Contract sprayers and mid-size farms need to treat small, steep or wet fields where a tractor cannot go. They want a battery-powered, four-rotor crop-spraying drone that two people can lift from a pickup, fill, and fly again within minutes. It works in its own spray, is hosed down every evening, and lands on stubble and field tracks.

Customers already own chargers and 22.2 V, 22 Ah packs (200 × 90 × 65 mm, 2.7 kg each). The drone must take two of them as a 44.4 V supply. Their flight settings are for machines with 1,400 mm between diagonal rotors.

The maker is an ordinary builder of light unmanned aircraft. It has an assembly hall and a test field, and the usual suppliers of machined, moulded, cast, printed, composite, sheet, tube and rubber parts, circuit boards and catalogue components.

| Need | Target or limit |
|---|---|
| Spray load | 16 litres, 16 kg |
| Hover, full load | 10 min (0.17 h), at 4.8 kW |
| Thrust reserve | at least 1.5 × take-off weight |
| Rotors | at most 3,800 rpm; balance G6.3 (ISO 21940); mountings carry 211 N upward each |
| Spray rate | at least 2 L/min at 3 bar, flat fan |
| Stored in the pickup, packed by hand | within 850 × 850 × 800 mm |
| Mass with packs, tank empty | at most 25 kg |
| Nozzles, landed | at least 200 mm above ground; survive 20 N sideways from crop |
| Landing | 2 g with a full tank; stands on a 15° slope |
| Environment | outdoors, wet, 0 to 50 °C |
| Volume | 3,000 a year |
| Factory cost without packs | 2,200 euros |

## Design

**What 38 kg in the air asks for**

I budget 21.9 kg with packs, so the drone takes off at 37.9 kg and each rotor carries 93 N in hover. The 1,400 mm diagonal puts neighbouring rotors 990 mm apart. I choose 881 mm propellers, which leave 109 mm between discs. The ideal power at 93 N is 93^1.5 / √(2 × 1.2 × 0.61) = 740 W a rotor. At about 62 % overall efficiency, four rotors take the 4.8 kW allowed. A 700 mm propeller would need a quarter more, about 6 kW, and would miss the hover time. Two packs hold 2 × 22.2 × 22 = 977 Wh, and 0.17 h at 4.8 kW uses 816 Wh.

The shaft needs about 1.06 kW in hover. I expect that near 2,500 rpm, which makes 4.0 N m. A bought 96 × 16 mm outrunner stator with 42 magnets gives 4.5 N m lasting and 7 N m at peak, so it drives the propeller directly. A smaller geared motor would add a gearbox to seal and oil at every rotor.

**Getting it into the pickup**

Rigid arms make the machine about 1,100 mm across, which is too wide. Removable arms would open four power connectors in the spray every day. So each arm folds about a vertical pin 363 mm from the centre, all the same way round, and lies along the body. A one-piece propeller is 881 mm long and would not fit either, so the blades pivot too.

The fold must carry 211 N × 0.337 m = 71 N m when open. A 6 mm coiled pin serves as the pivot and, tight in both halves, holds the folded arm by friction. A large union nut draws the tongue's flange against the fork, and at the flange's 49 mm the moment becomes 1.4 kN. The nut is glass-filled nylon with a coarse 3 mm thread. It unscrews in under five turns and slides back 50 mm. An O-ring under it resists unwinding, but a loose nut would let the arm fold in flight, so a spring catch must also lock it once it is home. Where the catch sits, and how it grips a nut that comes tight at a different angle on every arm, has to be worked out. The pin stands 15 mm to one side, so the leads pass through the middle. Folding asks them for 17 mm × 2.36 rad = 40 mm more length, which lies in loose turns inside the tube. The front right arm stops at 129.6° instead of 135°, because its nozzle would meet the tank's nose.

The outer arm is a 40 × 1.5 mm tube. Where it leaves the hinge it sees 211 × 0.247 = 52 N m, which is 31 MPa. Carbon tube for arms, legs and skids would save about 0.6 kg, or roughly 2 % of hover power. The cost aim decides for 6061-T6 aluminium.

**Liquid, packs and balance**

The load changes by 16 kg in flight, so the tank must sit under the rotors' centre. I hang it below the body between the legs, with the liquid's centre 12 mm ahead of the middle. A tank inside the body would have to be built round the arm roots and would put liquid beside the electronics. The packs slide from the rear into a bent tray on the tank's back half. Their 5.4 kg lies 132 mm behind the middle and pulls the balance back by up to 14 mm with a full tank and 33 mm with an empty one; the filler, camera and radars at the front offset only part of that. At 495 mm from the middle, the rear rotors then carry up to 3 % and 7 % more than the average.

The tank is rotation-moulded HDPE, which stands up to farm chemicals. At 3,000 a year its simple mould suits the cost aim better than a blow mould. Ten inserts sit in moulded blind bosses, and the eight for the leg clamps in closed bosses spin-welded into the wall, so no screw hole reaches the liquid. The tray and the radar's head have slots, because the shrinkage of such a tank scatters.

A bought 35 W diaphragm pump on the right legs feeds four 110° tips of size 015. At 3 bar they pass about 0.59 L/min each, 2.4 in all, so a tank lasts under seven minutes. Each nozzle hangs under its rotor on a 15 mm tube in a rubber sleeve, which gives way when crop catches it. The pressure hose runs inside, so the tube stays dry.

**Body, legs and pods**

Two 2 mm aluminium plates, 46 mm apart, clamp the four cast inner arms. The plates are flat, so laser cutting needs no tool. Shells of ASA, moulded for its weather resistance, close round them with seals at the seam, arms and legs.

The legs are 20 × 1.5 mm tubes splayed 21°. At 41 kg, the most that the mass limit allows with a full tank, and 2 g each takes 201 N at 175 mm sideways, hence 35 N m and 94 MPa at the socket. They are held by pinch clamps without bonding, so the lower shell can come off.

The pods, hinges, bells and hubs come in fours, 12,000 or more a year, which pays for die-casting in A380. Only mating faces, bores, threads, holes and the hinge's O-ring groove are machined. The speed controller lies in the pod under the motor. Its motor plug floats in a silicone grommet and finds its socket as the box closes.

At 3,800 rpm a 0.14 kg blade with its centre 185 mm out pulls 0.14 × 0.185 × 398² = 4.1 kN. A 12 mm steel bush, held in the hub below and a plate above, takes it. The blades are PPS with 40 % glass, since nylon softens as it takes up water. For balance, the hub's seat, pilot and pivot bores are cut in one set-up. Bells and propellers are then trimmed on the bench.

**Wiring and assembly**

Hover draws 108 A, and the four motors together up to 320 A. The packs feed a heavy-copper board through two sealed anti-spark plugs rated 250 A lasting and 400 A peak. Pulling either one cuts the power to all drives. Each arm's two power leads carry a plug at both ends, so a controller is changed without cutting wire.

Assembly starts on the lower plate with board, inner arms and leg mounts. Collars, lower shell, camera, deck and antennas follow, then legs, tank, skids, pump and radars. The outer arms are built complete on the bench, then bonded and screwed on. The canopy closes last, and the packs are strapped in.

**Check against the brief**

- Spray load: drawn for 16 litres up to the neck, but not shown on a moulded tank. A 1.5 % scatter in shrinkage shifts that by about 0.7 litres, so the first tanks have to be measured, and the mould enlarged if they hold less.
- Hover time and power: missed. The budget gives 10 minutes at 4.8 kW. My parts list adds up nearer 23.8 kg, which would mean about 5.2 kW, 9.5 minutes and 4.2 N m a motor, close to its lasting 4.5. Getting back to 4.8 kW means losing 1.9 kg, and carbon tube saves only 0.6. With stiffer arms the mass may reach 25 kg, hence 4.8 × (41 / 37.9)^1.5 = 5.4 kW, so I ask the buyer whether 9 minutes will do, since a tank is sprayed out in under seven.
- Thrust reserve: to be tested. At the full 25 kg it needs 1.5 × 41 × 9.81 / 4 = 151 N a rotor. Thrust grows with torque, so that takes 4.0 × 151 / 93 = 6.5 N m, which the motor gives only in short bursts. Its 7 N m peak should give about 163 N, or 1.62 times the weight.
- Rotor mountings at 211 N: missed until a catch holds the nut and the arms are stiff enough for hover. The load itself is to be tested: the arm tube sees only 31 MPa, but the cast hinge and the nylon nut at 50 °C decide. The motor itself won't reach 211 N.
- Rotor speed and balance: to be tested. Balancing costs bench time on every machine. The blade's plastic eye bears 4.1 kN on 12 × 8 mm, or 43 MPa; its creep at 50 °C has to be worked out before it is spun.
- Spray rate: 2.4 L/min expected, to be tested with the pump.
- Turnaround: two people lift about 12 kg each; filling and changing packs within minutes has to be timed.
- Stored size: met, about 735 × 715 × 682 mm of the 850 × 850 × 800 mm allowed, by hand.
- Mass: to be weighed. The budget is 21.9 kg, but the 23.8 kg of my parts list leaves only 1.2 kg for stiffer arms and catches, which are not sized yet.
- Nozzle height: met, 263 mm against 200 mm. At 20 N the lance sees about 57 MPa beside its hose opening; the rubber sleeve is to be tested.
- Landing at 2 g: to be tested. The leg tube sees 94 MPa on four legs and 188 MPa if one skid touches first, under the alloy's yield of about 240 MPa. A landing on one skid's end is still to be calculated; castings and joints are unproven.
- Slope: met for 15°. Even with all the mass at arm height and 33 mm behind the middle it tips only past 24°.
- Wet, 0 to 50 °C: to be tested.
- Volume: the processes suit 3,000 a year, but the bench time to balance about 12 machines a working day isn't worked out.
- Cost: not costed; the parts list must be priced against 2,200 euros before release. Aluminium tube, flat plates, the rotation-moulded tank and catalogue parts serve it.

The weak spot I watch most is vibration. I estimate the arm's first bending mode near 41 Hz, and 2,500 rpm is 42 Hz, so hover depends on good balance. A shaken arm could fail and bring the aircraft down, so the arms must be stiffened until this mode lies clear above hover; how far has to be worked out and measured, and it adds mass. Neither the stiffer arms nor the nut's catch is in the model below yet, and both hold up its release. The propeller also stands 32 mm above the upper bearing's centre, with only 14 mm between the bearings' centres; that keeps the motor flat but puts 3.3 times any side load at the propeller on the upper bearing, whose life must be calculated before release. A blown main fuse would drop the aircraft, but with none a short could set the packs alight. So the lead between them has a 300 A fuse that blows only on a dead short. The motors' lasting torque draws at most 207 A, and their 320 A peak is 7 % over the rating, which the fuse carries for far longer than such bursts last. At an estimated 2 mΩ a cell, twelve full cells drive 50.4 / 0.024 = 2,100 A through a short, seven times the rating; at 1 mΩ it is 4,200 A, and the fuse breaks 5,000 A. What the customers' packs really give has to be measured.

design.py (build123d, millimetres) builds the pieces and their assembly, and ends with product, the parts list, where each made piece names the folder of its shop programs. Its other words: bodies: what moves as one, the first standing still; joins: how the copies of a body hold; joints: a tree, each at 0 in the pose drawn; stops: copies that meet at the end of a range; cables: drawn only; order: each copy with the way it comes from, and how far; show: about six seconds of the product at work; carries: the load of its use; yearly: how many are made in a year; spec: the ratings, loads, sizes and flows of such a product; drives: what moves each axis; tools: tool points with their payload; balances: it walks, flies, swims or balances; tolerances: datums, sizes and fits that matter, by piece. Part 1 of 5:

FILE: design.py
"""Four-rotor crop sprayer: 16 litres, 1,400 mm between diagonal rotors, folding arms and blades."""

import functools
import math

from build123d import *


# ---- Layout
ARM_Z = 543  # arm axes and the seam of the shells above the floor
ARM_ANGLES = (-135, -45, 45, 135)
ARM_NAMES = ("front left", "front right", "rear right", "rear left")
BLADE_ANGLES = (-46, 54, -37, 54)
BLADE_LAGS = (-2.5, 0.5, -3.5, 3.5, 0, 0, 0, 2)
ROTOR_R, FOLD_R = 700, 363
DRAFT, STOCK, SNUG, GRIP = 1.0, 0.5, 0.4, 0.08  # stock: left on castings for turning; snug: rubber on its seat; grip: a plug or push-in end
CLEAR = {3: 3.4, 4: 4.5, 5: 5.5, 6: 6.6}  # clearance holes
PITCH = {3: 0.5, 4: 0.7, 5: 0.8, 6: 1, 8: 1.25}

# ---- Canopy and lower shell; z = 0 at their seam. A facet is (point, outward normal), given for the right side.
SHELL_WALL, SHELL_EDGE, SHELL_LEAN, SEAM = 2.2, 4, 4, 1
PLAN = [(0, -143), (62, -143), (88, -138), (138, -88), (150, -45), (150, 45), (138, 88), (52, 174), (0, 174)]
ROOF = [((55, 0, 67), (0.07, 0, 1)), ((0, 60, 66), (0.03, 0.11, 1)), ((0, -139, 53), (0, -0.3, 1)), ((111, -111, 48), (1, -1, 0.85)), ((146, 0, 52), (1, 0, 0.8))]
RIDGE = [((0, -97, 79), (0, -0.07, 1)), ((0, 90, 92), (0, 0.07, 1)), ((0, -139, 54), (0, -0.6, 1)), ((66, 0, 62), (1, 0, 0.45)), ((48, -97, 79), (0.6, -0.05, 1)), ((62, -139, 54), (0.5, -0.68, 1))]
BROW = [((86, -136, 52), (-1, -1, 0.7)), ((0, -80, 0), (0, 1, 0))]  # over each front arm the roof runs on to the bevel
SHELL_DEPTH = 48
BILGE = [((0, 0, -SHELL_DEPTH), (0, 0, -1)), ((111, -111, -36), (1, -1, -2.4)), ((111, 111, -36), (1, 1, -2.4)), ((147, 0, -40), (1, 0, -1.2))]
FACET_R = 160  # the four facets that the arms pass
WINDOW_W, WINDOW_H, WINDOW_CORNER = 60, 54, 6
LEDGE_W, LEDGE_Z, LEDGE_DEPTH = 92, 33, 1.2
RIDGE_STEP_Y, RIDGE_STEP_W = -72, 84
RIDGE_DISH_Y, RIDGE_DISH = 72, (60, 14)
SEAL_WEB, SEAL_HEAD, SEAL_HEAD_T = 1.5, 7, 1.5
RIM_SCREW_Y, RIM_SCREW_Z = 30, 33
SHELL_BOSSES = [(sx * 30, sy * 112) for sx in (-1, 1) for sy in (-1, 1)]
SHELL_BOSS_D, SHELL_PILOT_D, SHELL_PILOT_L = 7, 2.3, 8.2
LEG_SLOT_X, LEG_SLOT_Y, LEG_SLOT_L, LEG_SLOT_W, BOOT_T, BOOT_LIP = 124, 50.5, 44, 41, 1.3, 3
LEAD_HOLE_X, LEAD_HOLE_D = 80, 25
FLOOR_LEADS = {"radar": ((0, -5), 4), "pump": ((0, 1), 4.5), "meter": ((-3.5, 5.5), 2.5), "pulse": ((3.5, 5.5), 2.5)}  # place and diameter
WHIP_Y, WHIP_Z, WHIP_OUT, WHIP_L, WHIP_STEM_D, WHIP_SWINGS = 14, -9, 37, 160, 6, (45, 0)
SOCKET_X, SOCKET_Z, SOCKET_D, SOCKET_L, MAIN_PLUG_L = 30, -20, 22, 16, 30
CAMERA_Z, CAMERA_W, CAMERA_H, CAMERA_DEPTH = -23, 108, 39, 32
LAMP_X, LAMP_D = 33, 20
CAMERA_SCREWS, CAMERA_SEAT, CAMERA_NUT_D, CAMERA_NUT_H, CAMERA_LEAD = [(-17, -10), (17, -10)], 4, 5, 2.5, (0, 9)
CAMERA_LEAD_D, CAMERA_EAR_X, CAMERA_EAR = 7, 12.3, (6, 10, 32)  # the ears beside the bracket's lug: thickness, width and top
BRACKET_T, BRACKET_W, BRACKET_EAVE, BRACKET_TOP, BRACKET_HOOD = 2.5, 96, 25, 42, 13

# ---- Centre frame; z = 0 on the arm axes
PLATE_T, ROOT_H, ROOT_W = 2, 46, 44
DECK_PLAN = [(40, -126), (84, -132), (132, -84), (143, -42), (143, 42), (132, 84), (84, 132), (40, 126)]
DECK_OPENING_X, DECK_OPENING, DRIVER_D = 59, (50, 104), 7
ROOT_IN, ROOT_OUT, ROOT_WALL = 92, 198, 2.5
ROOT_SCREWS = [(x, y) for x in (101, 143) for y in (-25.5, 25.5)]
ROOT_BOSS_D, ROOT_THREAD, ROOT_WEB_T = 12, 14, 3
STUB_SQUARE, STUB_CORNER, STUB_BLEND, STUB_ROUND, STUB_D = 38, 8, 255, 288, 42
POST_R, POST_D, POST_L, POST_WALL = 189, 8, 78, 2
ANTENNA_BAR, CLAMP_BAR, BAR_L, BAR_SCREWS = (16, 8), (10, 4), 60, [(0, -25.5), (0, 25.5)]  # width and thickness
FOOT_D, FOOT_H, FOOT_STUD, FOOT_STUD_L, FOOT_NECK, FOOT_SOCKET, FOOT_BORE = 15, 11, 8, 7.5, (6.2, 2.5), 8, 3.5
PUCK_D, PUCK_RIM_D, PUCK_H, PUCK_TOP = 44, 48, 31, 682
COLLAR_LIP, COLLAR_T = 3, 3
LUG_X, LUG_L, LUG_T = 133, 12, 4
BOARD_ACROSS, BOARD_T, STANDOFF_H, STANDOFF_R = 112, 2.4, 10, 47
BOARD_POSTS = [(STANDOFF_R, 0), (-STANDOFF_R, 0), (14, -STANDOFF_R), (-14, -STANDOFF_R)]
PLUG_R, PLUG_PITCH, PLUG_HOLE = 40, 11, 4.2  # XT90 pins
MAIN_PADS, MAIN_HOLE, OUTLETS = [(12, 44), (-12, 44)], 6.5, [(22, 8), (22, -6)]
TERMINAL_W, TERMINAL_H, PALM_T, CRIMP_D, CRIMP_END, MAIN_LEAD_D = 14, 8, 3, 10, 26, 10.5  # M6 terminals, lugs and 4 AWG leads

# ---- Arm fold; x = 0 on the faces that meet
TUBE_D, TUBE_WALL, THIN_WALL = 40, 1.5, 1
PIVOT_Y, KNUCKLE_R, PIN_D, PIN_L, FOLD_ANGLE = -15, 6, 6, 30, 135
FOLD_ANGLES = (FOLD_ANGLE, 129.6, FOLD_ANGLE, FOLD_ANGLE)  # a spacer stops the front right arm before its nozzle meets the tank's nose
STOP_D, STOP_L = 8, 6
LEAF_T, LEAF_PITCH, HINGE_ROOM_D, HINGE_FLOOR = 5.2, 6, 43, 18
THREAD_D, THREAD_PITCH, THREAD_L, FLANGE_D, FLANGE_L = 54, 3, 14, 49.4, 36
FORK_D, FORK_L, FORK_SCREW_X = 49, 58, 30
TONGUE_D, TONGUE_STEP, TONGUE_END_D, TONGUE_L, CROSS_PIN_X = 46, 68, 45, 90, 50
CROSS_PIN_D, CROSS_PIN_L, CROSS_PIN_HEAD, CROSS_PIN_SINK = 3, 5, 5.2, 0.2  # ISO 8747; sunk, so that the sleeve slides over them
HINGE_TURNS = (90, -90, 0)  # the screws of the fork and the pins of the tongue: both sides and the top
WEB_T, WEB_HOLE_Y, SOCKET_DRAFT, SOCKET_BORE, BOND, SPIGOT_FLATS, FORK_HOLE = 3, 2, 0.55, TUBE_D + 0.15, 0.1, 30, 4.2
ORING_X, ORING_BORE, ORING_CORD, ORING_ROOT_D, ORING_GROOVE_W = 25.5, 46, 2, 46.8, 2.7  # the sleeve squeezes this O-ring by 20 %, and turns on it with about 1 N m
FORK_OPENING, ARM_LEADS = (16, 23), [(3.2, -1.2, 5.4), (-3.2, -1.2, 5.4), (0, 4.2, 2.5)]  # an XT90 plug passes the opening; y, z and diameter of each lead
BUSH_D, BUSH_BORE, BUSH_L, SEAL_SLIT = 19, 15.9, 9, 0.5  # snap bushings that the pod plug passes, and the slits of the seal as moulded
SLEEVE_D, SLEEVE_L, SLEEVE_TRAVEL, SLEEVE_FLUTES = 59, 56, 50, 16
PAD_D, PAD_Y = 9, 25

# ---- Motor pod; origin on the arm's axis under the rotor
TUBE_END, TUBE_HOLE_X, TUBE_HOLE_D, PEG_X, PEG_D = 44, -14, 20, 20, 5
POD_IN, POD_OUT, BOX_IN, BOX_W, POD_WALL, CLAMP_GAP = -44, 36, -92, 62, 2.5, 1
SADDLE_TOP, COVER_TOP, COVER_ROOF = 25, 49, 3
SADDLE_SCREWS, POD_SCREWS = ([(x, y) for y in (-25, 25)] for x in (-34, 24))  # the clamp's inner pair ends in the saddle, and its outer pair in the cover
CLAMP_SCREWS = SADDLE_SCREWS + POD_SCREWS
COVER_SCREWS = [(x, y) for x in (-82, -5) for y in (-26.5, 26.5)]
CLAMP_BOSS_D, CLAMP_EAR, KEEL_W, KEEL_Z, SPIGOT_D, SPIGOT_L = 9, 7, 26, -38, 14, 18
FOOT_PLATE_X, FOOT_PLATE, CLAMP_RIBS = -5, (46, 42, 2.5), (-22, 10)
COVER_THREAD, CLAMP_THREAD = 9, 10
PHASE_X, PHASE_PLUG, PHASE_PITCH, PHASE_WELL, PHASE_GUARD, PHASE_SOCKET_H = -41.5, (8.5, 22.5), 7, 6, 3, 10  # three poles in line, straight under the winding
PHASE_SEAL_T, PHASE_SQUEEZE, PHASE_LIP, SOCKET_WALL, LEAD_IN = 1.5, 0.3, 1, 1.5, 1  # the seal lets the plug float 0.5 each way; pegs and lips leave it 0.3 off at most
POD_PLUG, POD_PLUG_Z, POD_PLUG_L = (7.5, 15), 19, 18
ESC_PEGS, ESC_PEG_D, ESC_PEG_H, ESC_SCREWS, ESC_THREAD = [(-75, 0), (-35, 0)], 3, 2.5, [(-51, -16), (-51, 16)], 7.5
PRY_X, PRY_SLOT = 8, (12, 1.2)
SADDLE_NOTCH_X, SADDLE_NOTCH, SADDLE_HOLES, SADDLE_HOLE_D = -5, (6, 14), [(-21, 8), (11, 8)], 6
LIP_T, LIP_H, LIP_PLAY, COVER_WALL, DRAIN_X, DRAIN_D = 1.6, 1.5, 0.2, 2, -85, 3
LENS_ACROSS, LENS_L, LENS_NOSE, LENS_TAB, LENS_TAB_T, LENS_SCREW, LENS_PANE = 45, 27, 32, 40, 4, 32, 25
LAMP_BOARD_D, LAMP_BOARD_T, LAMP_BOARD_X = 39, 1.6, TUBE_END + 0.5

# ---- Motor, 96 x 16 stator with 36 slots and 42 magnets
BEARING_D, BEARING_OD, BEARING_W, SPACER_L = 12, 28, 8, 6  # 6001-2RS, clearance C3
BEARING_TOP = COVER_TOP + 2 * BEARING_W + SPACER_L
RACE_D, BALL_D, BALL_CIRCLE = 17.1, 4.76, 20
WAVE_OD, WAVE_ID, WAVE_T, WAVE_H = 27.6, 23, 0.3, 1.4  # the wave washer of a 6001: 3.4 high when free, and 40 N as fitted
JOURNAL_D, PILOT_D, PILOT_L = BEARING_D + 0.006, 34, 1.2  # the middle of k6; the outer rings slide in an H7 bore
BEARING_LIP_D, BASE_HUB_D, BASE_D, BASE_FLOOR, BASE_SCREW_CIRCLE, BASE_BOSS_H = 23, 35, 68, 3.5, 47, 10
BASE_RIM_D, BASE_RIM_T, BASE_VENT, BASE_VENT_R, BASE_VENTS = 96, 2, (9, 24), 40, 8
STATOR_D, STATOR_BORE, STATOR_Z, STATOR_H, STATOR_SLOTS, WINDING = 96, 64, 56, 16, 36, 3
MOTOR_D, RING_BORE, RING_Z, RING_TOP, RING_EDGE, MAGNET_T, MAGNETS = 104, 101, 53, 74.5, 0.4, 2, 42
RIM_BORE, VENT_Z, VENT_TOP, VENT_POSTS, BELL_TOP, BELL_HUB_D = 97, 76.5, 80, 18, 86, 42
SHAFT_HEAD_D, SHAFT_HEAD_H, SHAFT_PRESS, SHAFT_THREAD, HEAD_PLAY = 16, 3, 0.04, 12, 0.012  # the head is the propeller's pilot, g6 in H7
SHAFT_END, SHAFT_SPACER_D, SHAFT_WASHER_T = COVER_TOP + 1, 17, 2  # the shaft stops short, so that its screw clamps both inner rings
LID_T, LID_SKIRT = 1.5, 3

# ---- Propeller, 34.7 x 11 inch
PROP_D, PROP_PITCH, BLADE_PIVOT, BLADE_ROOT_R, BLADE_ROOT_T, BLADE_NECK = 881, 279, 32, 20, 5.5, 21
HUB_T, HUB_W, HUB_POST_D, HUB_SCREW_CIRCLE, TOP_PLATE_T, WASHER_D, WASHER_BORE, WASHER_T = 8.5, 26, 8.6, 31, 4, 36, 20, 1.5
PIVOT_D, PIVOT_PLAY, PIVOT_HEAD_D, PIVOT_HEAD_H, PIVOT_THREAD, PIVOT_PROUD = 12, 0.06, 16, 2, 14, 0.4
WAVE_GROOVE, STOP_RIB_T, EYE_D, EYE_H, HUB_LEAD_IN = 0.9, 4, 19.7, 8, 0.3
HUB_SCREWS = [(HUB_SCREW_CIRCLE / 2 * math.cos(math.radians(a)), HUB_SCREW_CIRCLE / 2 * math.sin(math.radians(a))) for a in (73, 107, 253, 287)]
BLADE_Z = BELL_TOP + HUB_T - WAVE_GROOVE + WAVE_H + WASHER_T + BLADE_ROOT_T / 2
TOP_PLATE_Z = BLADE_Z + BLADE_ROOT_T / 2 + WASHER_T
PIVOT_TOP = TOP_PLATE_Z + TOP_PLATE_T + PIVOT_PROUD
BLADE_SWING = 91
# The sections are 6 to 7 % thick, with their mass well forward, so that the glass-filled blade is free of flutter to 4,500 rpm
# radius, leading edge, trailing edge, thickness, share of the pitch angle, fullness
BLADE_ROWS = [(50, 19.6, -19.6, 5.3, 0, 3.5), (64, 21, -20, 5.5, 0.15, 3.1), (80, 25, -22, 5.7, 0.55, 2.5), (100, 29, -29, 5.8, 0.9, 2.1), (125, 32, -43, 5.8, 1, 2), (150, 32, -52, 5.6, 1, 2),
              (185, 31, -52, 5.3, 1, 2), (230, 29, -46, 4.7, 1, 2), (290, 26, -37, 3.9, 1, 2), (360, 23, -27, 3.1, 1, 2), (PROP_D / 2 - 0.5, 20, -18, 2.2, 1, 2)]

# ---- Lance; heights from the arm's axis
MOUNT_D, MOUNT_END, LANCE_D, LANCE_TOP, LANCE_END, LANCE_INLET_Z, LANCE_INLET_D = 21, -88, 15, -62, -228, -101, 11
MOUNT_PIN_Z, NOZZLE_END, NOZZLE_CAP_D, NOZZLE_CAP_H = -47, -258, 27, 16
LANCE_PIN_D, LANCE_PIN_Z = 3, -74  # the second pin, through sleeve and lance

# ---- Landing gear; a side's frame has its origin on the skid, z up the legs and x outward
SKID_X, FOAM_D, FOAM_L, SKID_L, LEG_D, LEG_WALL, LEG_Y, SPLAY = 303, 52, 200, 568, 20, 1.5, 55, 21
SKID_Z, FOAM_BORE = FOAM_D / 2, 18
LEG_TOP = (ARM_Z - ROOT_H / 2 - PLATE_T - SKID_Z) / math.cos(math.radians(SPLAY))
LEG_START, LEG_L = 11, 510
MOUNT_FLANGE = [(19, 72), (8, 92), (-4, 92), (-31, 62), (-31, 45), (-16, 30)]  # half of it
MOUNT_FLANGE_T, BARREL_D, BARREL_L, BARREL_TOP, SHOULDER_BORE = 6, 28.4, 40, 7, 16
LEG_BORE, LEG_SEAT = LEG_D + 0.1, LEG_TOP - LEG_START - LEG_L  # each leg ends on a shoulder, so far under the lower plate
EAR_W, EAR_REACH, SLIT_W, PINCH_R, PINCH_S, CROSS_CUT_S, CROSS_CUT_W, CROSS_CUT_Y = 17.4, 23.5, 3.2, 16.5, 32, 16, 2, 53  # the pinch clamps
TEE_L, TEE_H, TEE_WALL, TEE_SCREW, TEE_BOSS_D, TEE_BOSS, TEE_GAP = 48, 44, 2.5, 17, 9.5, 8, 0.8
CLAMP_W, CLAMP_H, CLAMP_L, CLAMP_SCREW = 44, 15, 24, 16
TANK_CLAMP_S, PUMP_CLAMP_S, SPARE_CLAMP_S = 362, 196, 104
RADAR_S, RADAR_X, RADAR_T, RADAR_TAB, RADAR_PLATE_T = (155, 253), 48, 22, 4, 3  # right, left
OBSTACLE_RADAR, TERRAIN_RADAR = (60, 100), (56, 80)
RADAR_HEAD, HEAD_Y, HEAD_Z, HEAD_EAR_T, HEAD_SCREWS = (70, 44, 16), -138, 294, 3, [(-43, 0), (43, 0)]  # under the tank's front, with no landing gear within 40 degrees of plumb
RADAR_BRACKET = [(-23, -12), (31, -12), (31, -36), (47, -36), (47, 36), (31, 36), (31, 12), (-23, 12)]
RADAR_HOLES = [(39, -28), (39, 0), (39, 28)]
RADAR_SCREWS = (RADAR_HOLES, RADAR_HOLES[::2])  # right, left
PUMP_S, PUMP_L, PUMP_D, PUMP_PORT, PUMP_INLET_TILT = 140, 123, 52, 106, 35
PUMP_OUTLET, METER_TEE = (-16, 102), 29
PUMP_SCREWS = [(y, s) for y in (-31, 31) for s in (28, 84)]
SIDE_TEE_S = 430

# ---- Tank; in the product's frame
TANK_RIM, TANK_TOP, TANK_SUMP, TANK_WALL, TANK_EDGE, INSERT_HEAD = 427, 415, 283, 3, 12, 2
NECK_Y, NECK_Z, NECK_TILT, NECK_D, NECK_FOOT = -268, 430, 10, 132, 329
TANK_FACETS = [((0, 0, TANK_RIM), (0, 0, 1)), ((0, -184, TANK_RIM), (0, -0.55, 1)), ((112, -184, TANK_RIM), (0.62, -0.55, 1)),
               ((148, -205, 360), (1, -0.5, 0.1)), ((100, -295, 345), (0.45, -1, 0.1)), ((0, -325, 345), (0, -1, 0.1)), ((0, -312, 328), (0, -0.16, -1)), ((164, 0, 338), (1, 0, -0.62)),
               ((0, 0, TANK_SUMP), (0, 0, -1)), ((40, 0, TANK_SUMP), (0.25, 0, -1)), ((0, 40, TANK_SUMP), (0, math.tan(math.radians(NECK_TILT)), -1)), ((0, 262, 400), (0, 1, 0.06)), ((155, 200, 360), (1, 0.6, 0.06))]  # underside and rear
# where the neck's tower meets the slope, outside and inside: shift to the rear, then height above the slope, half width and half length of each section
TOWER_BLEND, INNER_BLEND = (5, [(-0.6, 78, 66), (2.5, 69.5, 63), (11, 65.5, 60)]), (6, [(-3.8, 77, 64.5), (0, 67.5, 60.5), (10, 62.5, 56)])
RECESS = [((0, 0, TANK_TOP), (0, 0, -1)), ((108, 0, TANK_TOP), (0.7, 0, -1)), ((0, -163, TANK_TOP), (0, -0.7, -1)), ((0, 0, 450), (0, 0, 1))]  # it drains to the rear
HEAD_PAD = [((0, 0, HEAD_Z), (0, 0, -1)), ((62, 0, HEAD_Z), (1, 0, -1)), ((0, -172, HEAD_Z), (0, -1, -1)), ((0, -60, 0), (0, 1, 0)), ((0, 0, 330), (0, 0, 1))]  # level, for the radar's head
BEAD_Y, BEAD_L, BEAD_W, BEAD_H = (-104, -2), 150, 8, 1.5  # two low beads across the recess
NECK_THREAD_D, NECK_THREAD_L, NECK_PITCH, NECK_WALL, NECK_HOLE, NECK_SPIGOT, NECK_BORE = 128, 18, 3, 5, 114, 11, 108
CAP_D, CAP_H, CAP_WALL, CAP_DISH_D, GASKET_T, VENT_D = 134, 21, 2.5, 90, 2, 5
INSERT_D, INSERT_L, POCKET_L, OUTLET_D = 9, 12, 13, 22
SHRINK_PLAY, TANK_WASHER = 1.5 / 100, (10, 5.3, 1)  # the tank's shrinkage scatters, so what is screwed to its inserts has slots and washers
WELD_D, WELD_HOLE = 28, 16  # spin-weld bosses
SPARE_INSERTS = [(x, y) for x in (-88, 88) for y in (-150, -95)]
PACK, PACK_Y, PACK_GAP = (90, 200, 65), 132, 1  # under the rear of the body
PACK_SOCKET, PACK_POLE, PACK_PLUG_L, PACK_FACE = (40, 18), 10, 25, Plane((0, PACK[1] / 2, 40), x_dir=(-1, 0, 0), z_dir=(0, 1, 0))
PACK_PLUG, PACK_LEAD_Z = (44, 21), 16  # angled, so that its leads stay clear of the folded lance
PACK_FUSE_D, PACK_FUSE_L = 26, 32
TRAY_W, BAY_W, BAY_L, STRAP_W, STRAP_T, STRAP_Y = 210, 185, 205, 25, 1.5, 65
TRAY_BEND, TRAY_STOP, TRAY_LIP, TRAY_GUIDE, GUIDE_ENDS, RELIEF_W = 2, 30, 11, 20, (-72, 42), 2.5
TRAY_SCREWS = [(x, y) for x in (-98, 98) for y in (-85, 91)]
BATTERY_PAD = (80, 190, 2)
TRAY_Z = TANK_TOP + INSERT_HEAD

# ---- Hoses and ties
HOSE_D, SUCTION_D, HOSE_TURN, TIE_W, TIE_T = 8, 12, 55, 4.8, 1.2
ELBOW_Z, ELBOW_L, PORT_L, HOSE_SEAT = -17, 32, 16, 10
COCK_D, COCK_PITCH, COCK_BORE, COCK_L, COCK_THREAD, COCK_ACROSS, COCK_BALL, COCK_STEM, COCK_H, COCK_PORT = 13.157, 1.337, 8, 42, 9, 20, 11.2, 5, 27, 22  # G1/4
LANCE_HOSE_D, LANCE_HOSE_BEND, INLET_ANGLE, INLET_ENDS = 6, 18, 45, (14, 49)
INLET_SLANT = Plane(Pos((THIN_WALL - LANCE_D) / 2, 0, LANCE_INLET_Z) * Rot(0, -INLET_ANGLE, 0))
ARM_TIE_R, STUB_TIE_R, ROOT_TIE_R, LEG_TIE_S, RADAR_TIE_S = (466, 468, 575, 555), 294, 212, (142, 392, 436), 296

LOW = (Align.CENTER, Align.CENTER, Align.MIN)


def tan(degrees):
    return math.tan(math.radians(degrees))


def outline(points, plane=Plane.XY, corner=0):
    """A closed outline on a plane, with its corners rounded."""
    with BuildSketch(plane) as sketch:
        area = sum(a[0] * b[1] - a[1] * b[0] for a, b in zip(points, [*points[1:], points[0]]))
        Polygon(*(points if area > 0 else points[::-1]), align=None)
        if corner:
            fillet(sketch.vertices(), corner)
    return sketch.sketch


def panel(width, height, corner, plane=Plane.XY, at=(0, 0)):
    with BuildSketch(plane) as sketch:
        with Locations(at):
            RectangleRounded(width, height, corner)
    return sketch.sketch


def discs(d, places=((0, 0),), plane=Plane.XY):
    with BuildSketch(plane) as sketch:
        with Locations(*places):
            Circle(d / 2)
    return sketch.sketch


def drafted(sketch, amount, taper, both=False, mode=Mode.ADD):
    """An extrusion whose walls lean in by taper, as planes and cones."""
    solids = []
    for face in sketch.faces():
        for length in (amount, -amount) if both else (amount,):
            prism = Solid.extrude(face, face.normal_at() * length)
            base = Plane(face.center(), z_dir=face.normal_at() * length)
            sides = [f for f in prism.faces() if abs(f.normal_at().dot(base.z_dir)) < 0.5]
            solids.append(prism.draft(sides, base, taper))
    add(solids, mode=mode)


def level(z):
    return Plane.XY.offset(z)


def station(x):
    return Plane.YZ.offset(x)


def both_sides(half):
    """A plan from its right half."""
    return [*half, *((-x, y) for x, y in half[::-1] if x)]


def circle_of(d, count, start=0):
    return [(d / 2 * math.cos(math.radians(start + k * 360 / count)), d / 2 * math.sin(math.radians(start + k * 360 / count))) for k in range(count)]


def turned(profile):
    """A round part from (radius, height) pairs."""
    with BuildPart() as part:
        revolve(outline(profile, Plane.XZ), Axis.Z)
    return part.part


def faceted(facets, edge, inset=0, sides=(1, -1)):
    """The body inside the facets and their mirror images, with rounded edges; inset gives the room behind a wall."""
    with BuildPart() as body:
        Box(1600, 1600, 1600)
        for (x, y, z), (nx, ny, nz) in facets:
            for side in sides if nx else (1,):
                split(bisect_by=Plane((side * x, y, z), z_dir=(side * nx, ny, nz)).offset(-edge), keep=Keep.BOTTOM)
        offset(amount=edge - inset, kind=Kind.ARC)
    return body.part


def keyed_plan(size, x, z, grow=0):
    """A plug that goes in one way only: round at one end, square at the other."""
    width, length = (v + 2 * grow for v in size)
    with BuildSketch(level(z)) as plan:
        with Locations((x, 0)):
            Rectangle(width, length)
        fillet(plan.vertices().group_by(Axis.Y)[0], width / 2 - 0.25)
        fillet(plan.vertices().group_by(Axis.Y)[-1], 2 + grow)
    return plan.sketch


def slit_holes(leads, slit):
    """A hole for each (x, y, diameter), slit open to the rim: a lead is laid in from the side, with its plugs on."""
    with BuildSketch() as holes:
        for x, y, d in leads:
            with Locations(Pos(x, y) * Rot(0, 0, math.degrees(math.atan2(y, x)))):
                Circle(d / 2)
                Rectangle(20, slit, align=(Align.MIN, Align.CENTER))
    return holes.sketch


def shrink_slots(places):
    """An M5 slot for each of the tank's inserts, pointing to the middle of them all."""
    middle = sum((Vector(*p) for p in places), Vector()) / len(places)
    with BuildSketch() as slots:
        for p in places:
            out = Vector(*p) - middle
            with Locations(p):
                SlotCenterToCenter(math.ceil(2 * SHRINK_PLAY * out.length), CLEAR[5], rotation=math.degrees(math.atan2(out.Y, out.X)))
    return slots.sketch


def walls(way, inset=0):
    """The side facets of the canopy (way 1) or the lower shell (-1)."""
    facets = [((0, 0, -way * 20), (0, 0, -way))]
    for (x0, y0), (x1, y1) in zip(PLAN, PLAN[1:]):
        out = Vector(y1 - y0, x0 - x1).normalized()
        facets.append(((x0 - out.X * inset, y0 - out.Y * inset, 0), (round(out.X, 9), out.Y, way * tan(SHELL_LEAN))))
    return facets


def wall_plane(out, way, along, z):
    """The outer face of the nose, tail or a side, at a place along it and a height."""
    out = Vector(*out)
    reach = max(out.dot(Vector(*p)) for p in both_sides(PLAN)) - abs(z) * tan(SHELL_LEAN)
    across = Vector(-out.Y, out.X)
    return Plane(out * reach + across * along + Vector(0, 0, z), x_dir=across, z_dir=out + Vector(0, 0, way * tan(SHELL_LEAN)))


# ---- Frames
BODY = Pos(0, 0, ARM_Z)
TURNS = [Rot(0, 0, a) for a in ARM_ANGLES]
ARMS = [BODY * turn for turn in TURNS]
FOLDS = [arm * Pos(FOLD_R, 0, 0) for arm in ARMS]
PODS = [arm * Pos(ROTOR_R, 0, 0) for arm in ARMS]
ROTORS = [pod * Rot(0, 0, b - a) for pod, a, b in zip(PODS, ARM_ANGLES, BLADE_ANGLES)]
PIVOTS = [rotor * Rot(0, 0, a) * Pos(BLADE_PIVOT, 0, BLADE_Z) for rotor in ROTORS for a in (0, 180)]
BLADES = [pivot * Rot(0, 0, lag) for pivot, lag in zip(PIVOTS, BLADE_LAGS)]
HOSE_RUNS = [arm * Rot(s * HOSE_TURN, 0, 0) for arm, s in zip(ARMS, (-1, 1, 1, -1))]  # the hoses lie behind and under the arms
SIDES = [Rot(0, 0, a) * Pos(SKID_X, 0, SKID_Z) * Rot(0, -SPLAY, 0) for a in (0, 180)]
RIGHT = SIDES[0]
LEGS = [side * Pos(0, y, 0) for side in SIDES for y in (-LEG_Y, LEG_Y)]  # right front, right rear, left rear, left front
NECK = Pos(0, NECK_Y, NECK_Z) * Rot(NECK_TILT, 0, 0)
NOSE = wall_plane((0, -1), -1, 0, CAMERA_Z)
TAILS = [wall_plane((0, 1), -1, s * SOCKET_X, SOCKET_Z) for s in (-1, 1)]  # plus on the right, minus on the left
WHIPS = [wall_plane((s, 0), -1, s * WHIP_Y, WHIP_Z) for s in (1, -1)]
RIM_SCREWS = [wall_plane((s, 0), 1, y, RIM_SCREW_Z) for s in (1, -1) for y in (-RIM_SCREW_Y, RIM_SCREW_Y)]
MOUNT_FACE = Plane((0, 0, 0), x_dir=(1, 0, -tan(SPLAY)), z_dir=(tan(SPLAY), 0, 1))  # the leg mount's seat on the lower plate
EAR_FACE = EAR_W / 2 - (BARREL_TOP + PINCH_S) * tan(DRAFT)
LEG_SCREWS = [Plane((-EAR_FACE, s * (LEG_Y - PINCH_R), -PINCH_S), z_dir=(-1, 0, -tan(DRAFT))) for s in (-1, 1)]
TANK_SIDE = RIGHT * Pos(-CLAMP_H - INSERT_HEAD, 0, 0)
WELDS = [leg * Pos(-CLAMP_H - INSERT_HEAD, y, TANK_CLAMP_S) * Rot(0, 90, 0) for leg in LEGS for y in (-CLAMP_SCREW, CLAMP_SCREW)]
HEAD_SEAT = Pos(0, HEAD_Y, HEAD_Z) * Rot(180, 0, 0)
# those of the tray stand proud, so that the strap passes under it; the others lie flush
INSERTS = [*(Pos(x, PACK_Y + y, TANK_TOP) for x, y in TRAY_SCREWS), *(Pos(x, y, TANK_TOP - INSERT_HEAD) for x, y in SPARE_INSERTS), *(HEAD_SEAT * Pos(*p, -INSERT_HEAD) for p in HEAD_SCREWS)]
CROSS_PINS = [Plane(Pos(CROSS_PIN_X, 0, 0) * Rot(a, 0, 0) * Pos(0, 0, TONGUE_D / 2)) for a in HINGE_TURNS]
FORK_SEATS = [Plane(Pos(-FORK_SCREW_X, 0, 0) * Rot(a, 0, 0) * Pos(0, 0, PAD_Y)) for a in HINGE_TURNS]


def spot(frame, x=0, y=0, z=0):
    return [round(v, 3) for v in (frame * Pos(x, y, z)).position]


def way(frame, x=0, y=0, z=0):
    return [round(v, 6) for v in (frame * Pos(x, y, z)).position - frame.position]


ROOT_HOLES = [tuple(spot(turn, *p)[:2]) for turn in TURNS for p in ROOT_SCREWS]
MOUNT_HOLES = [(x, y) for x, y in ROOT_HOLES if abs(x) > abs(y)]  # these screws draw the leg mounts against the arm roots
MOUNT_SCREWS = [(x - spot(RIGHT, z=LEG_TOP)[0], y) for x, y in MOUNT_HOLES if x > 0]
LUG_HOLES = [(s * LUG_X, s * y) for s in (1, -1) for y in (-RIM_SCREW_Y, RIM_SCREW_Y)]


# ======== Body
@functools.cache
def canopy_body(inset=0):
    with BuildPart() as body:
        add(faceted(walls(1) + ROOF, SHELL_EDGE, inset))
        add(faceted(walls(1, 0.4) + RIDGE, SHELL_EDGE, inset))
        brow = faceted(walls(1) + [ROOF[0], *ROOF[3:], *BROW], SHELL_EDGE, inset + 0.3, sides=(1,))
        add([brow, mirror(brow, Plane.YZ, mode=Mode.PRIVATE)])
    return body.part


@functools.cache
def shell_body(inset=0):
    return faceted(walls(-1) + BILGE, SHELL_EDGE, inset)


def window(plane, grow=0):
    """An arm's opening: widest at the seam, so that both shells draw."""
    w, h = WINDOW_W / 2 + grow, WINDOW_H / 2 + grow
    top = w - h * tan(3)
    return outline([(w, 0), (top, h), (-top, h), (-w, 0), (-top, -h), (top, -h)], plane, WINDOW_CORNER + grow)


def windows():
    with BuildPart() as cut:
        for turn in TURNS:
            extrude(window(Plane(turn * station(FACET_R - 8).location)), 12)
    return cut.part


def canopy_steps(inset=0):
    """The ledge across the nose, and the low step and the dish on the ridge; with inset, their image behind the wall."""
    ledge = wall_plane((0, -1), 1, 0, LEDGE_Z).origin.Y + LEDGE_DEPTH
    (_, y, z), (_, slope, _) = RIDGE[0]
    step = z - slope * (RIDGE_STEP_Y - y) - 0.9
    dish = Plane((0, RIDGE_DISH_Y, z - slope * (RIDGE_DISH_Y - y)), x_dir=(1, 0, 0), z_dir=(0, slope, 1)).offset(-1 - inset)
    with BuildPart() as steps:
        drafted(panel(LEDGE_W + 2 * inset, 10, 1, level(LEDGE_Z - inset), (0, ledge - 5 + inset)), 23 + inset, -DRAFT)
        drafted(panel(RIDGE_STEP_W + 2 * inset, 30, 3, level(step - inset), (0, RIDGE_STEP_Y - 15 + inset)), 3 + inset, -20)
        drafted(panel(*(size + 1.4 * inset for size in RIDGE_DISH), 3, dish), 2 + inset, -20)
    return steps.part


def make_canopy(drilled=True):
    with BuildPart() as canopy:
        add(canopy_body())
        add(canopy_steps(), mode=Mode.SUBTRACT)
        with BuildPart(mode=Mode.SUBTRACT):
            add(canopy_body(SHELL_WALL))
            add(canopy_steps(SHELL_WALL), mode=Mode.SUBTRACT)
        split(bisect_by=level(SEAM), keep=Keep.TOP)
        add(windows(), mode=Mode.SUBTRACT)
        if drilled:
            with Locations(*RIM_SCREWS):
                Cylinder(CLEAR[3] / 2, 8, mode=Mode.SUBTRACT)
    return canopy.part


def shell_holes():
    """Drilled through the lower shell's walls: (plane, diameter)."""
    nose = [Plane(NOSE.location * Pos(*p)) for p in (*CAMERA_SCREWS, CAMERA_LEAD)]
    return [*zip(nose, (CAMERA_NUT_D, CAMERA_NUT_D, CAMERA_LEAD_D)), *((p, SOCKET_D) for p in TAILS), *((p, WHIP_STEM_D) for p in WHIPS)]


def leg_slots(sides=(-1, 1), grow=0):
    with BuildPart() as slots:
        for x in sides:
            for y in (-LEG_SLOT_Y, LEG_SLOT_Y):
                drafted(panel(LEG_SLOT_L + grow, LEG_SLOT_W + grow, 8, level(-SHELL_DEPTH - 1), (x * LEG_SLOT_X, y)), 14, DRAFT)
    return slots.part


def make_lower_shell(drilled=True):
    floor, seat = SHELL_WALL - SHELL_DEPTH, -ROOT_H / 2 - PLATE_T
    with BuildPart() as shell:
        add(shell_body())
        add(shell_body(SHELL_WALL), mode=Mode.SUBTRACT)
        split(bisect_by=Plane.XY, keep=Keep.BOTTOM)
        add(windows(), mode=Mode.SUBTRACT)
        # bosses for the lower plate
        drafted(discs(SHELL_BOSS_D, SHELL_BOSSES, level(seat)), floor - seat - 0.5, -0.6)
        drafted(discs(SHELL_PILOT_D + 0.1, SHELL_BOSSES, level(seat)), -SHELL_PILOT_L, 0.6, mode=Mode.SUBTRACT)
        drafted(discs(SHELL_BOSS_D - 2, SHELL_BOSSES, level(-SHELL_DEPTH)), SHELL_DEPTH + seat - SHELL_PILOT_L - 2.5, 1.5, mode=Mode.SUBTRACT)
        add(leg_slots(), mode=Mode.SUBTRACT)
        extrude(discs(LEAD_HOLE_D, [(-LEAD_HOLE_X, 0), (LEAD_HOLE_X, 0)], level(-SHELL_DEPTH)), SHELL_WALL, mode=Mode.SUBTRACT)
        for plane, d in shell_holes() if drilled else ():
            with Locations(plane):
                Cylinder(d / 2, 8, mode=Mode.SUBTRACT)
    return shell.part


def make_leg_boot():
    """Fills both slots of one side round the leg mount's barrels, and the slits of their clamps."""
    x0, x1 = LEG_SLOT_X - LEG_SLOT_L / 2 - BOOT_LIP, LEG_SLOT_X + 6
    with BuildPart() as boot:
        add(leg_slots((1,), SNUG))
        add(shell_body(), mode=Mode.INTERSECT)
        add(shell_body(SHELL_WALL + BOOT_T), mode=Mode.SUBTRACT)
        with BuildPart():
            extrude(panel(x1 - x0, 2 * (LEG_SLOT_Y + BOOT_LIP) + LEG_SLOT_W, 8, level(-SHELL_DEPTH - BOOT_T), ((x0 + x1) / 2, 0)), 14)
            add(shell_body(-BOOT_T), mode=Mode.INTERSECT)
            add(shell_body(), mode=Mode.SUBTRACT)
        with BuildPart(mode=Mode.PRIVATE) as barrels:
            add(mount_barrels(-4 * SNUG))
            extrude(discs(LEG_D - SNUG, LEG_AXES), -BARREL_L)
        add(barrels.part.moved(Pos(0, 0, -ARM_Z) * RIGHT * Pos(0, 0, LEG_TOP)), mode=Mode.SUBTRACT)
    return boot.part


def seam_plan(inset, z):
    with BuildSketch(level(z)) as plan:
        Polygon(*both_sides(PLAN[1:-1]), align=None)
        offset(amount=-inset, kind=Kind.INTERSECTION)
        fillet(plan.vertices(), max(SHELL_EDGE - inset, 0.5))
    return plan.sketch


def seam_seal(toward):
    """The length of T-section from one arm collar to the next: its web is squeezed in the seam, and its head lies behind both rims."""
    web, head, back = (SEAM - SEAL_WEB) / 2, (SEAM - SEAL_HEAD) / 2, SHELL_WALL + 0.2
    with BuildPart() as seal:
        extrude(seam_plan(0.6, web), SEAL_WEB)
        extrude(seam_plan(back, head), SEAL_HEAD)
        extrude(seam_plan(back + SEAL_HEAD_T, head), SEAL_HEAD, mode=Mode.SUBTRACT)
        add(windows(), mode=Mode.SUBTRACT)
    return max(seal.solids(), key=lambda length: length.center().dot(Vector(*toward)))


def bracket_lug_room():
    with BuildPart() as room:
        drafted(panel(11, 15, 2, Plane.XY, (0, (BRACKET_EAVE + BRACKET_TOP) / 2 - 2.2)), BRACKET_HOOD - 0.5, DRAFT)
    return room.part


def make_camera_bracket():
    """z = 0 on the shell's nose, y up: a plate behind the camera, with a gabled hood and a lug."""
    w, foot = BRACKET_W / 2, -CAMERA_H / 2 + 4
    gable = [(w, BRACKET_EAVE - 2.6), (w, BRACKET_EAVE), (11, BRACKET_TOP), (-11, BRACKET_TOP), (-w, BRACKET_EAVE), (-w, BRACKET_EAVE - 2.6)]
    with BuildPart() as bracket:
        extrude(outline([(w, foot), *gable[1:-1], (-w, foot)], corner=3), BRACKET_T)
        drafted(outline(gable, level(BRACKET_T - 0.5), 1).moved(Pos(0, -0.3)), BRACKET_HOOD, DRAFT)
        for s in (1, -1):
            pocket = [(s * 8.5, BRACKET_EAVE - 5), (s * 17, BRACKET_EAVE - 5), (s * 17, BRACKET_EAVE - 1), (s * (w - 6), BRACKET_EAVE - 1), (s * (w - 6), BRACKET_EAVE + 0.5), (s * 8.5, BRACKET_TOP - 2.2)]
            drafted(outline(pocket, level(BRACKET_T), 0.6), BRACKET_HOOD, -DRAFT, mode=Mode.SUBTRACT)
        add(bracket_lug_room(), mode=Mode.SUBTRACT)
        extrude(discs(CLEAR[3], CAMERA_SCREWS), BRACKET_T, mode=Mode.SUBTRACT)
        extrude(discs(CAMERA_LEAD_D, [CAMERA_LEAD]), BRACKET_T, mode=Mode.SUBTRACT)
    return bracket.part


def make_deck():
    with BuildPart() as deck:
        extrude(outline(both_sides(DECK_PLAN), corner=6), PLATE_T)
        for x in (-DECK_OPENING_X, DECK_OPENING_X):
            extrude(panel(*DECK_OPENING, 12, at=(x, 0)), PLATE_T, mode=Mode.SUBTRACT)
        extrude(discs(CLEAR[5], ROOT_HOLES), PLATE_T, mode=Mode.SUBTRACT)
        extrude(discs(CLEAR[3], LUG_HOLES), PLATE_T, mode=Mode.SUBTRACT)
        extrude(discs(DRIVER_D, SHELL_BOSSES), PLATE_T, mode=Mode.SUBTRACT)  # to reach the lower shell's screws
    return deck.part


def make_lower_plate():
    with BuildPart() as plate:
        extrude(outline(both_sides(DECK_PLAN), corner=6), PLATE_T)
        extrude(discs(CLEAR[5], ROOT_HOLES), PLATE_T, mode=Mode.SUBTRACT)
        extrude(discs(CLEAR[3], SHELL_BOSSES + BOARD_POSTS), PLATE_T, mode=Mode.SUBTRACT)
        extrude(discs(LEAD_HOLE_D, [(-LEAD_HOLE_X, 0), (LEAD_HOLE_X, 0)]), PLATE_T, mode=Mode.SUBTRACT)
    return plate.part


LUG_FACE = Plane(Pos(-LUG_X, RIM_SCREW_Y, -ROOT_H / 2 - PLATE_T) * RIM_SCREWS[0].offset(-SHELL_WALL).location)
LUG_PROFILE = [(-6, 0), (LUG_FACE.origin.X + LUG_FACE.origin.Z * tan(SHELL_LEAN), 0), (LUG_FACE.origin.X - 5 * tan(SHELL_LEAN), LUG_FACE.origin.Z + 5),
               (LUG_FACE.origin.X - LUG_T - 5 * tan(SHELL_LEAN), LUG_FACE.origin.Z + 5), (LUG_FACE.origin.X - LUG_T, LUG_T), (-6, LUG_T)]


def make_canopy_lug():
    """An angle on the deck that takes a rim screw"""
    with BuildPart() as lug:
        extrude(outline(LUG_PROFILE, Plane.XZ, 0.8), LUG_L / 2, both=True)
        extrude(discs(3), LUG_T, mode=Mode.SUBTRACT)
        extrude(discs(3, plane=LUG_FACE), -LUG_T - 1, mode=Mode.SUBTRACT)
    return lug.part


def make_power_board():
    with BuildPart() as board:
        with BuildSketch():
            RegularPolygon(BOARD_ACROSS / 2, 8, major_radius=False, rotation=22.5)
            with Locations(*BOARD_POSTS):
                Circle(1.6, mode=Mode.SUBTRACT)
            with Locations(*MAIN_PADS):
                Circle(MAIN_HOLE / 2, mode=Mode.SUBTRACT)
            with Locations(*(turn * Pos(PLUG_R, s * PLUG_PITCH / 2) for turn in TURNS for s in (1, -1))):
                Circle(PLUG_HOLE / 2, mode=Mode.SUBTRACT)
        extrude(amount=BOARD_T)
    return board.part


# ======== Arm
SPIGOT_FROM, SPIGOT_TO = FOLD_R - FORK_L, FOLD_R - HINGE_FLOOR


def root_section(x, width, height, corner):
    """Across the arm: flat above and below, the sides drafted from the middle."""
    w, h, top = width / 2, height / 2, width / 2 - height / 2 * tan(1.5)
    with BuildSketch(station(x)) as sketch:
        Polygon((w, 0), (top, h), (-top, h), (-w, 0), (-top, -h), (top, -h), align=None)
        fillet([v for v in sketch.vertices() if abs(v.Y) > 1], corner)
    return sketch.sketch


def stub_section(x, size, corner):
    """A rounded square in eight edges, which turns into a circle as its corners grow."""
    h, flat = size / 2, size / 2 - corner
    crown = 0.3 if flat > 0.01 else 0
    with BuildSketch(station(x)) as sketch:
        with BuildLine():
            for turn in (Rot(0, 0, a) for a in (0, 90, 180, 270)):
                a, b = (h, flat) if crown else circle_of(size, 1, 25)[0]
                tip = (flat + corner / math.sqrt(2),) * 2
                ThreePointArc(*((turn * Pos(*p)).position for p in ((a, -b), (h + crown, 0), (a, b))))
                ThreePointArc(*((turn * Pos(*p)).position for p in ((a, b), tip, (b, a))))
        make_face()
    return sketch.sketch


def inner_arm_rooms():
    """The square room from the root and the round one from the tip."""
    inside = STUB_SQUARE - 2 * ROOT_WALL
    with BuildPart() as square:
        drafted(panel(ROOT_W - 2 * ROOT_WALL, ROOT_H - 2 * ROOT_WALL, 4, station(ROOT_IN)), ROOT_OUT - ROOT_IN - 4, DRAFT)
        drafted(panel(inside, inside, 7, station(ROOT_OUT - 4)), STUB_BLEND - ROOT_OUT + 4, 1.3)
    with BuildPart() as round_:
        drafted(discs(TUBE_D - 6.5, plane=station(SPIGOT_TO)), STUB_BLEND - SPIGOT_TO, 1.05)
        drafted(panel(SPIGOT_FLATS, TUBE_D, 1, station(SPIGOT_TO), (0, (SPIGOT_FLATS - TUBE_D) / 2)), STUB_BLEND - SPIGOT_TO, 1.05, mode=Mode.INTERSECT)  # leaves wall for the fork's screws
    return square.part, round_.part


def inner_arm_casting():
    with BuildPart() as arm:
        extrude(root_section(ROOT_IN, ROOT_W, ROOT_H, 4), ROOT_OUT - ROOT_IN)
        with BuildPart(mode=Mode.INTERSECT):  # draft on the root's outer face
            extrude(outline([(ROOT_IN, -30), (ROOT_OUT - 1.2, -30), (ROOT_OUT, 0), (ROOT_OUT - 1.2, 30), (ROOT_IN, 30)], Plane.XZ), 30, both=True)
        extrude(stub_section(ROOT_OUT - 3, STUB_SQUARE, STUB_CORNER), STUB_BLEND - ROOT_OUT + 3)
        loft([stub_section(STUB_BLEND, STUB_SQUARE, STUB_CORNER), stub_section(STUB_ROUND, STUB_D, STUB_D / 2)], ruled=True)
        extrude(stub_section(STUB_ROUND, STUB_D, STUB_D / 2), SPIGOT_FROM - STUB_ROUND - 2)
        revolve(outline([(SPIGOT_FROM - 2, 0), (SPIGOT_FROM - 2, STUB_D / 2), (SPIGOT_FROM, TUBE_D / 2 + STOCK), (SPIGOT_TO - 1, TUBE_D / 2 + STOCK), (SPIGOT_TO, TUBE_D / 2 - STOCK), (SPIGOT_TO, 0)]), Axis.X)
        drafted(discs(ROOT_BOSS_D, ROOT_SCREWS), ROOT_H / 2, 1.2, both=True)
        (x0, _), *_, (x1, y) = ROOT_SCREWS
        drafted(panel(x1 - x0, 2 * y + ROOT_BOSS_D + 0.4, 1, at=((x0 + x1) / 2, 0)), ROOT_WEB_T / 2, 2, both=True)
        for room in inner_arm_rooms():
            add(room, mode=Mode.SUBTRACT)
    return arm.part


def make_inner_arm():
    r = TUBE_D / 2
    with BuildPart() as arm:
        add(inner_arm_casting())
        revolve(outline([(SPIGOT_FROM - 2, STUB_D / 2), (SPIGOT_FROM, r), (SPIGOT_TO - 1, r), (SPIGOT_TO, r - 1), (SPIGOT_TO, STUB_D), (SPIGOT_FROM - 2, STUB_D)]), Axis.X, mode=Mode.SUBTRACT)
        extrude(discs(4.2, ROOT_SCREWS), ROOT_H / 2, both=True, mode=Mode.SUBTRACT)
        for s in (1, -1):
            extrude(discs(5, ROOT_SCREWS, level(s * ROOT_H / 2)), -s * ROOT_THREAD, mode=Mode.SUBTRACT)
        extrude(discs(FOOT_BORE, [(POST_R, 0)]), ROOT_H, mode=Mode.SUBTRACT)  # for the antenna's lead
        for seat in FORK_SEATS:
            extrude(discs(4, plane=Plane(Pos(FOLD_R, 0, 0) * seat.location)), -PAD_Y, mode=Mode.SUBTRACT)
    return arm.part


def make_arm_collar():
    """z = 0 on the shell's facet, pointing out along the arm."""
    with BuildPart() as collar:
        extrude(window(Plane.XY, COLLAR_LIP), COLLAR_T)
        chamfer(collar.faces().sort_by(Axis.Z)[-1].edges(), 1)
        extrude(window(Plane.XY, SNUG), -5)
        extrude(station(0).to_local_coords(root_section(0, ROOT_W - 3 * SNUG, ROOT_H - 3 * SNUG, 4)), 6, both=True, mode=Mode.SUBTRACT)
    return collar.part


def hinge_relief():
    """The barrel is cut back beside the pin, so that the arm can fold"""
    back, edge = 90 - FOLD_ANGLE / 2, PIVOT_Y - KNUCKLE_R - 0.6
    corner = (PIVOT_Y - edge) / tan(back)
    with BuildPart() as relief:
        extrude(outline([(-9, PIVOT_Y + 5.4), (corner - 9.5, PIVOT_Y + 5), (corner, edge), (40, PIVOT_Y - 40 * tan(back)), (-9, -40)]), THREAD_D, both=True)
    return relief.part

def hinge_socket(length, bored=False):
    """Cored with draft, then bored straight for its tube."""
    r = SOCKET_BORE / 2
    with BuildPart() as socket:
        if bored:
            revolve(outline([(HINGE_FLOOR, 0), (HINGE_FLOOR, r), (length - 0.5, r), (length, r + 0.5), (length, 0)]), Axis.X)
        else:
            drafted(discs(SOCKET_BORE - STOCK, plane=station(length)), HINGE_FLOOR - length, SOCKET_DRAFT)
    return socket.part


WEB_FACE = Plane((HINGE_FLOOR - WEB_T, WEB_HOLE_Y, 0), x_dir=(0, 1, 0), z_dir=(1, 0, 0))


def hinge_half(profile, leaves, opening, bored):
    """Along +x from the face that meets the other half."""
    length, web = max(x for x, r in profile), HINGE_FLOOR - WEB_T
    side = KNUCKLE_R + web * tan(DRAFT)
    with BuildPart() as half:
        revolve(outline([(0, 0), *profile, (length, 0)]), Axis.X)
        drafted(discs(HINGE_ROOM_D, plane=station(0)), web, DRAFT, mode=Mode.SUBTRACT)
        add(hinge_relief(), mode=Mode.SUBTRACT)
        for z in leaves:
            thick = [(-KNUCKLE_R, LEAF_T / 2 - KNUCKLE_R * tan(DRAFT)), (web + 1, LEAF_T / 2 + (web + 1) * tan(DRAFT))]
            with BuildPart():
                extrude(outline([(0, PIVOT_Y - KNUCKLE_R), (web + 1, PIVOT_Y - side), (web + 1, PIVOT_Y + side), (0, PIVOT_Y + KNUCKLE_R)]), 20, both=True)
                extrude(discs(2 * KNUCKLE_R, [(0, PIVOT_Y)]), 20, both=True)
                extrude(outline([*((x, z - t) for x, t in thick), *((x, z + t) for x, t in thick[::-1])], Plane.XZ), 30, both=True, mode=Mode.INTERSECT)
                drafted(discs(FLANGE_D - 0.2, plane=station(web + 1)), -web - 1 - KNUCKLE_R, SOCKET_DRAFT, mode=Mode.INTERSECT)
        add(hinge_socket(length, bored), mode=Mode.SUBTRACT)
        drafted(opening, WEB_T, 2, mode=Mode.SUBTRACT)
    return half.part


def make_hinge_fork(drilled=True):
    """The inner half, with the sleeve's thread; it lies toward -x."""
    r = THREAD_D / 2
    profile = [(0, r - 1.8), (1.8, r), (THREAD_L, r), (THREAD_L + 2.5, FORK_D / 2), (FORK_L - 2, FORK_D / 2), (FORK_L, FORK_D / 2 - 1.5)]
    with BuildPart() as fork:
        add(mirror(hinge_half(profile, (-2 * LEAF_PITCH, 0, 2 * LEAF_PITCH), panel(*FORK_OPENING, 5, WEB_FACE), drilled), Plane.YZ, mode=Mode.PRIVATE))
        for seat in FORK_SEATS:
            drafted(discs(PAD_D, plane=seat), -2, -15)
        if drilled:
            for seat in FORK_SEATS:
                extrude(discs(FORK_HOLE, plane=seat), -PAD_Y, mode=Mode.SUBTRACT)
            extrude(discs(PIN_D, [(0, PIVOT_Y)]), PIN_L, both=True, mode=Mode.SUBTRACT)
    return fork.part


def make_hinge_tongue(drilled=True):
    """The outer half, with the flange that the sleeve draws on."""
    r, end = FLANGE_D / 2, TONGUE_END_D / 2
    profile = [(0, r - 0.8), (0.8, r), (FLANGE_L, r), (FLANGE_L + 0.1, TONGUE_D / 2), (TONGUE_STEP - 1, TONGUE_D / 2), (TONGUE_STEP, end), (TONGUE_L - 0.5, end), (TONGUE_L, end - 0.5)]
    with BuildPart() as tongue:
        add(hinge_half(profile, (-LEAF_PITCH, LEAF_PITCH), discs(BUSH_D + 0.2, plane=WEB_FACE), drilled))
        if drilled:
            revolve(outline([(ORING_X + s * ORING_GROOVE_W / 2, d / 2) for s, d in ((-1, ORING_ROOT_D), (1, ORING_ROOT_D), (1, THREAD_D), (-1, THREAD_D))]), Axis.X, mode=Mode.SUBTRACT)
            extrude(discs(PIN_D, [(0, PIVOT_Y)]), PIN_L, both=True, mode=Mode.SUBTRACT)
            with Locations(*CROSS_PINS):
                CounterSinkHole(CROSS_PIN_D / 2, CROSS_PIN_HEAD / 2 + CROSS_PIN_SINK, 2 * CROSS_PIN_L, 90)
    return tongue.part


def make_lead_seal():
    """Shuts the fork's web round the leads, so that no water runs along the arm into the body."""
    width, height = FORK_OPENING
    with BuildPart() as seal:
        extrude(panel(width + 4, height + 4, 7), 1.5)
        extrude(panel(width + 3 * SNUG, height + 3 * SNUG, 5.5), -WEB_T - 1.5)
        extrude(slit_holes(ARM_LEADS, SEAL_SLIT), 2 * WEB_T, both=True, mode=Mode.SUBTRACT)
    return seal.part


THREAD_RELIEF = 1.5 * THREAD_PITCH


def make_lock_sleeve(threaded=True):
    """A union nut along z, 0 on the hinge's faces: its lip bears on the tongue's flange, and its thread draws the fork against the tongue."""
    r, mouth, top, lip = SLEEVE_D / 2, -THREAD_L, SLEEVE_L - THREAD_L, TONGUE_D / 2 + 0.2
    bore = lambda z: FLANGE_D / 2 + 0.2 + (FLANGE_L - z) * tan(0.5)
    cut = [(bore(THREAD_RELIEF), THREAD_RELIEF), (THREAD_D / 2, THREAD_RELIEF), (THREAD_D / 2, mouth)]  # the thread is cut after moulding
    profile = [(r + 0.2, mouth), (r - 0.3, top - 7), (r - 1.8, top), (lip, top), (lip + 0.1, FLANGE_L + 0.08), (bore(FLANGE_L), FLANGE_L), *(cut if threaded else [(bore(mouth), mouth)])]
    with BuildPart() as sleeve:
        revolve(outline(profile, Plane.XZ), Axis.Z)
        drafted(discs(10, circle_of(SLEEVE_D + 8.6, SLEEVE_FLUTES), level(THREAD_RELIEF + 2)), top, -0.7, mode=Mode.SUBTRACT)
    return sleeve.part


TUBE_START = FOLD_R + HINGE_FLOOR - ROTOR_R


def make_outer_arm():
    """In the pod's frame."""
    with BuildPart() as tube:
        with BuildSketch(station(TUBE_START)):
            Circle(TUBE_D / 2)
            Circle(TUBE_D / 2 - TUBE_WALL, mode=Mode.SUBTRACT)
        extrude(amount=TUBE_END - TUBE_START)
        extrude(discs(TUBE_HOLE_D, [(TUBE_HOLE_X, 0)]), TUBE_D, mode=Mode.SUBTRACT)
        extrude(discs(PEG_D + 0.1, [(PEG_X, 0)]), -TUBE_D, mode=Mode.SUBTRACT)
        for seat in CROSS_PINS:
            extrude(discs(CROSS_PIN_D, plane=Plane(Pos(FOLD_R - ROTOR_R, 0, 0) * seat.location)), -2 * CROSS_PIN_L, mode=Mode.SUBTRACT)
    return tube.part


# ======== Motor pod
def box_plan(z, inset=0):
    w, x0, x1 = BOX_W / 2 - inset, BOX_IN + inset, POD_OUT - inset
    nose = [(x1 - 7 + inset * 0.6, w), (x1, w - 7 + inset * 0.6)]
    return outline([(x0, w), *nose, *((x, -y) for x, y in nose[::-1]), (x0, -w)], level(z), 5 - inset)


POD_MIDDLE, POD_L = (POD_IN + POD_OUT) / 2, POD_OUT - POD_IN


def saddle_rooms():
    """The coring beside the arch and the way for the leads"""
    with BuildPart() as rooms:
        for s in (1, -1):
            drafted(panel(POD_L - 6, 8, 2, level(SADDLE_TOP), (POD_MIDDLE, s * 16.5)), -8, 4)
        drafted(discs(BUSH_D + 0.3, [(TUBE_HOLE_X, 0)], level(SADDLE_TOP)), -10, 0.8)
    return rooms.part


def saddle_casting():
    deck, middle, length = SADDLE_TOP - POD_WALL, POD_MIDDLE, POD_L
    with BuildPart() as saddle:
        drafted(box_plan(SADDLE_TOP), -POD_WALL, 2)
        drafted(panel(length - 0.6, TUBE_D + 2 * POD_WALL + 1.5, 2, level(deck), (middle, 0)), CLAMP_GAP / 2 - deck, 1.3)
        drafted(discs(CLAMP_BOSS_D + 1, CLAMP_SCREWS, level(deck)), CLAMP_GAP / 2 - deck, 1.3)
        inset = COVER_WALL + LIP_PLAY + LIP_T / 2  # lips centre the cover and stand behind its slots
        sides = [((length, LIP_T), (x, s * (BOX_W / 2 - inset))) for x, length in ((-58, 28), (PRY_X, PRY_SLOT[0] + 2)) for s in (1, -1)]
        for size, place in (((LIP_T, 24), (BOX_IN + inset, 0)), ((LIP_T, 24), (POD_OUT - inset, 0)), *sides):
            drafted(panel(*size, 0.6, level(SADDLE_TOP), place), LIP_H, 5)
        # two pegs place the controller, and two bosses take its screws
        drafted(discs(ESC_PEG_D, ESC_PEGS, level(SADDLE_TOP)), ESC_PEG_H, 6)
        drafted(discs(7.5, ESC_SCREWS, level(deck)), POD_WALL - ESC_THREAD, 3)
        for s in (1, -1):
            drafted(panel(SADDLE_NOTCH[0] + 0.5, 16, 1, level(CLAMP_GAP / 2), (SADDLE_NOTCH_X, s * TUBE_D / 2)), SADDLE_NOTCH[1] - CLAMP_GAP / 2, 3, mode=Mode.SUBTRACT)
        add(saddle_rooms(), mode=Mode.SUBTRACT)
        extrude(discs(TUBE_D, plane=station(BOX_IN)), POD_OUT - BOX_IN, mode=Mode.SUBTRACT)
        extrude(discs(CLEAR[3], COVER_SCREWS, level(SADDLE_TOP)), -POD_WALL, mode=Mode.SUBTRACT)
        extrude(discs(DRAIN_D, [(DRAIN_X, 0)], level(SADDLE_TOP)), -POD_WALL, mode=Mode.SUBTRACT)
    return saddle.part
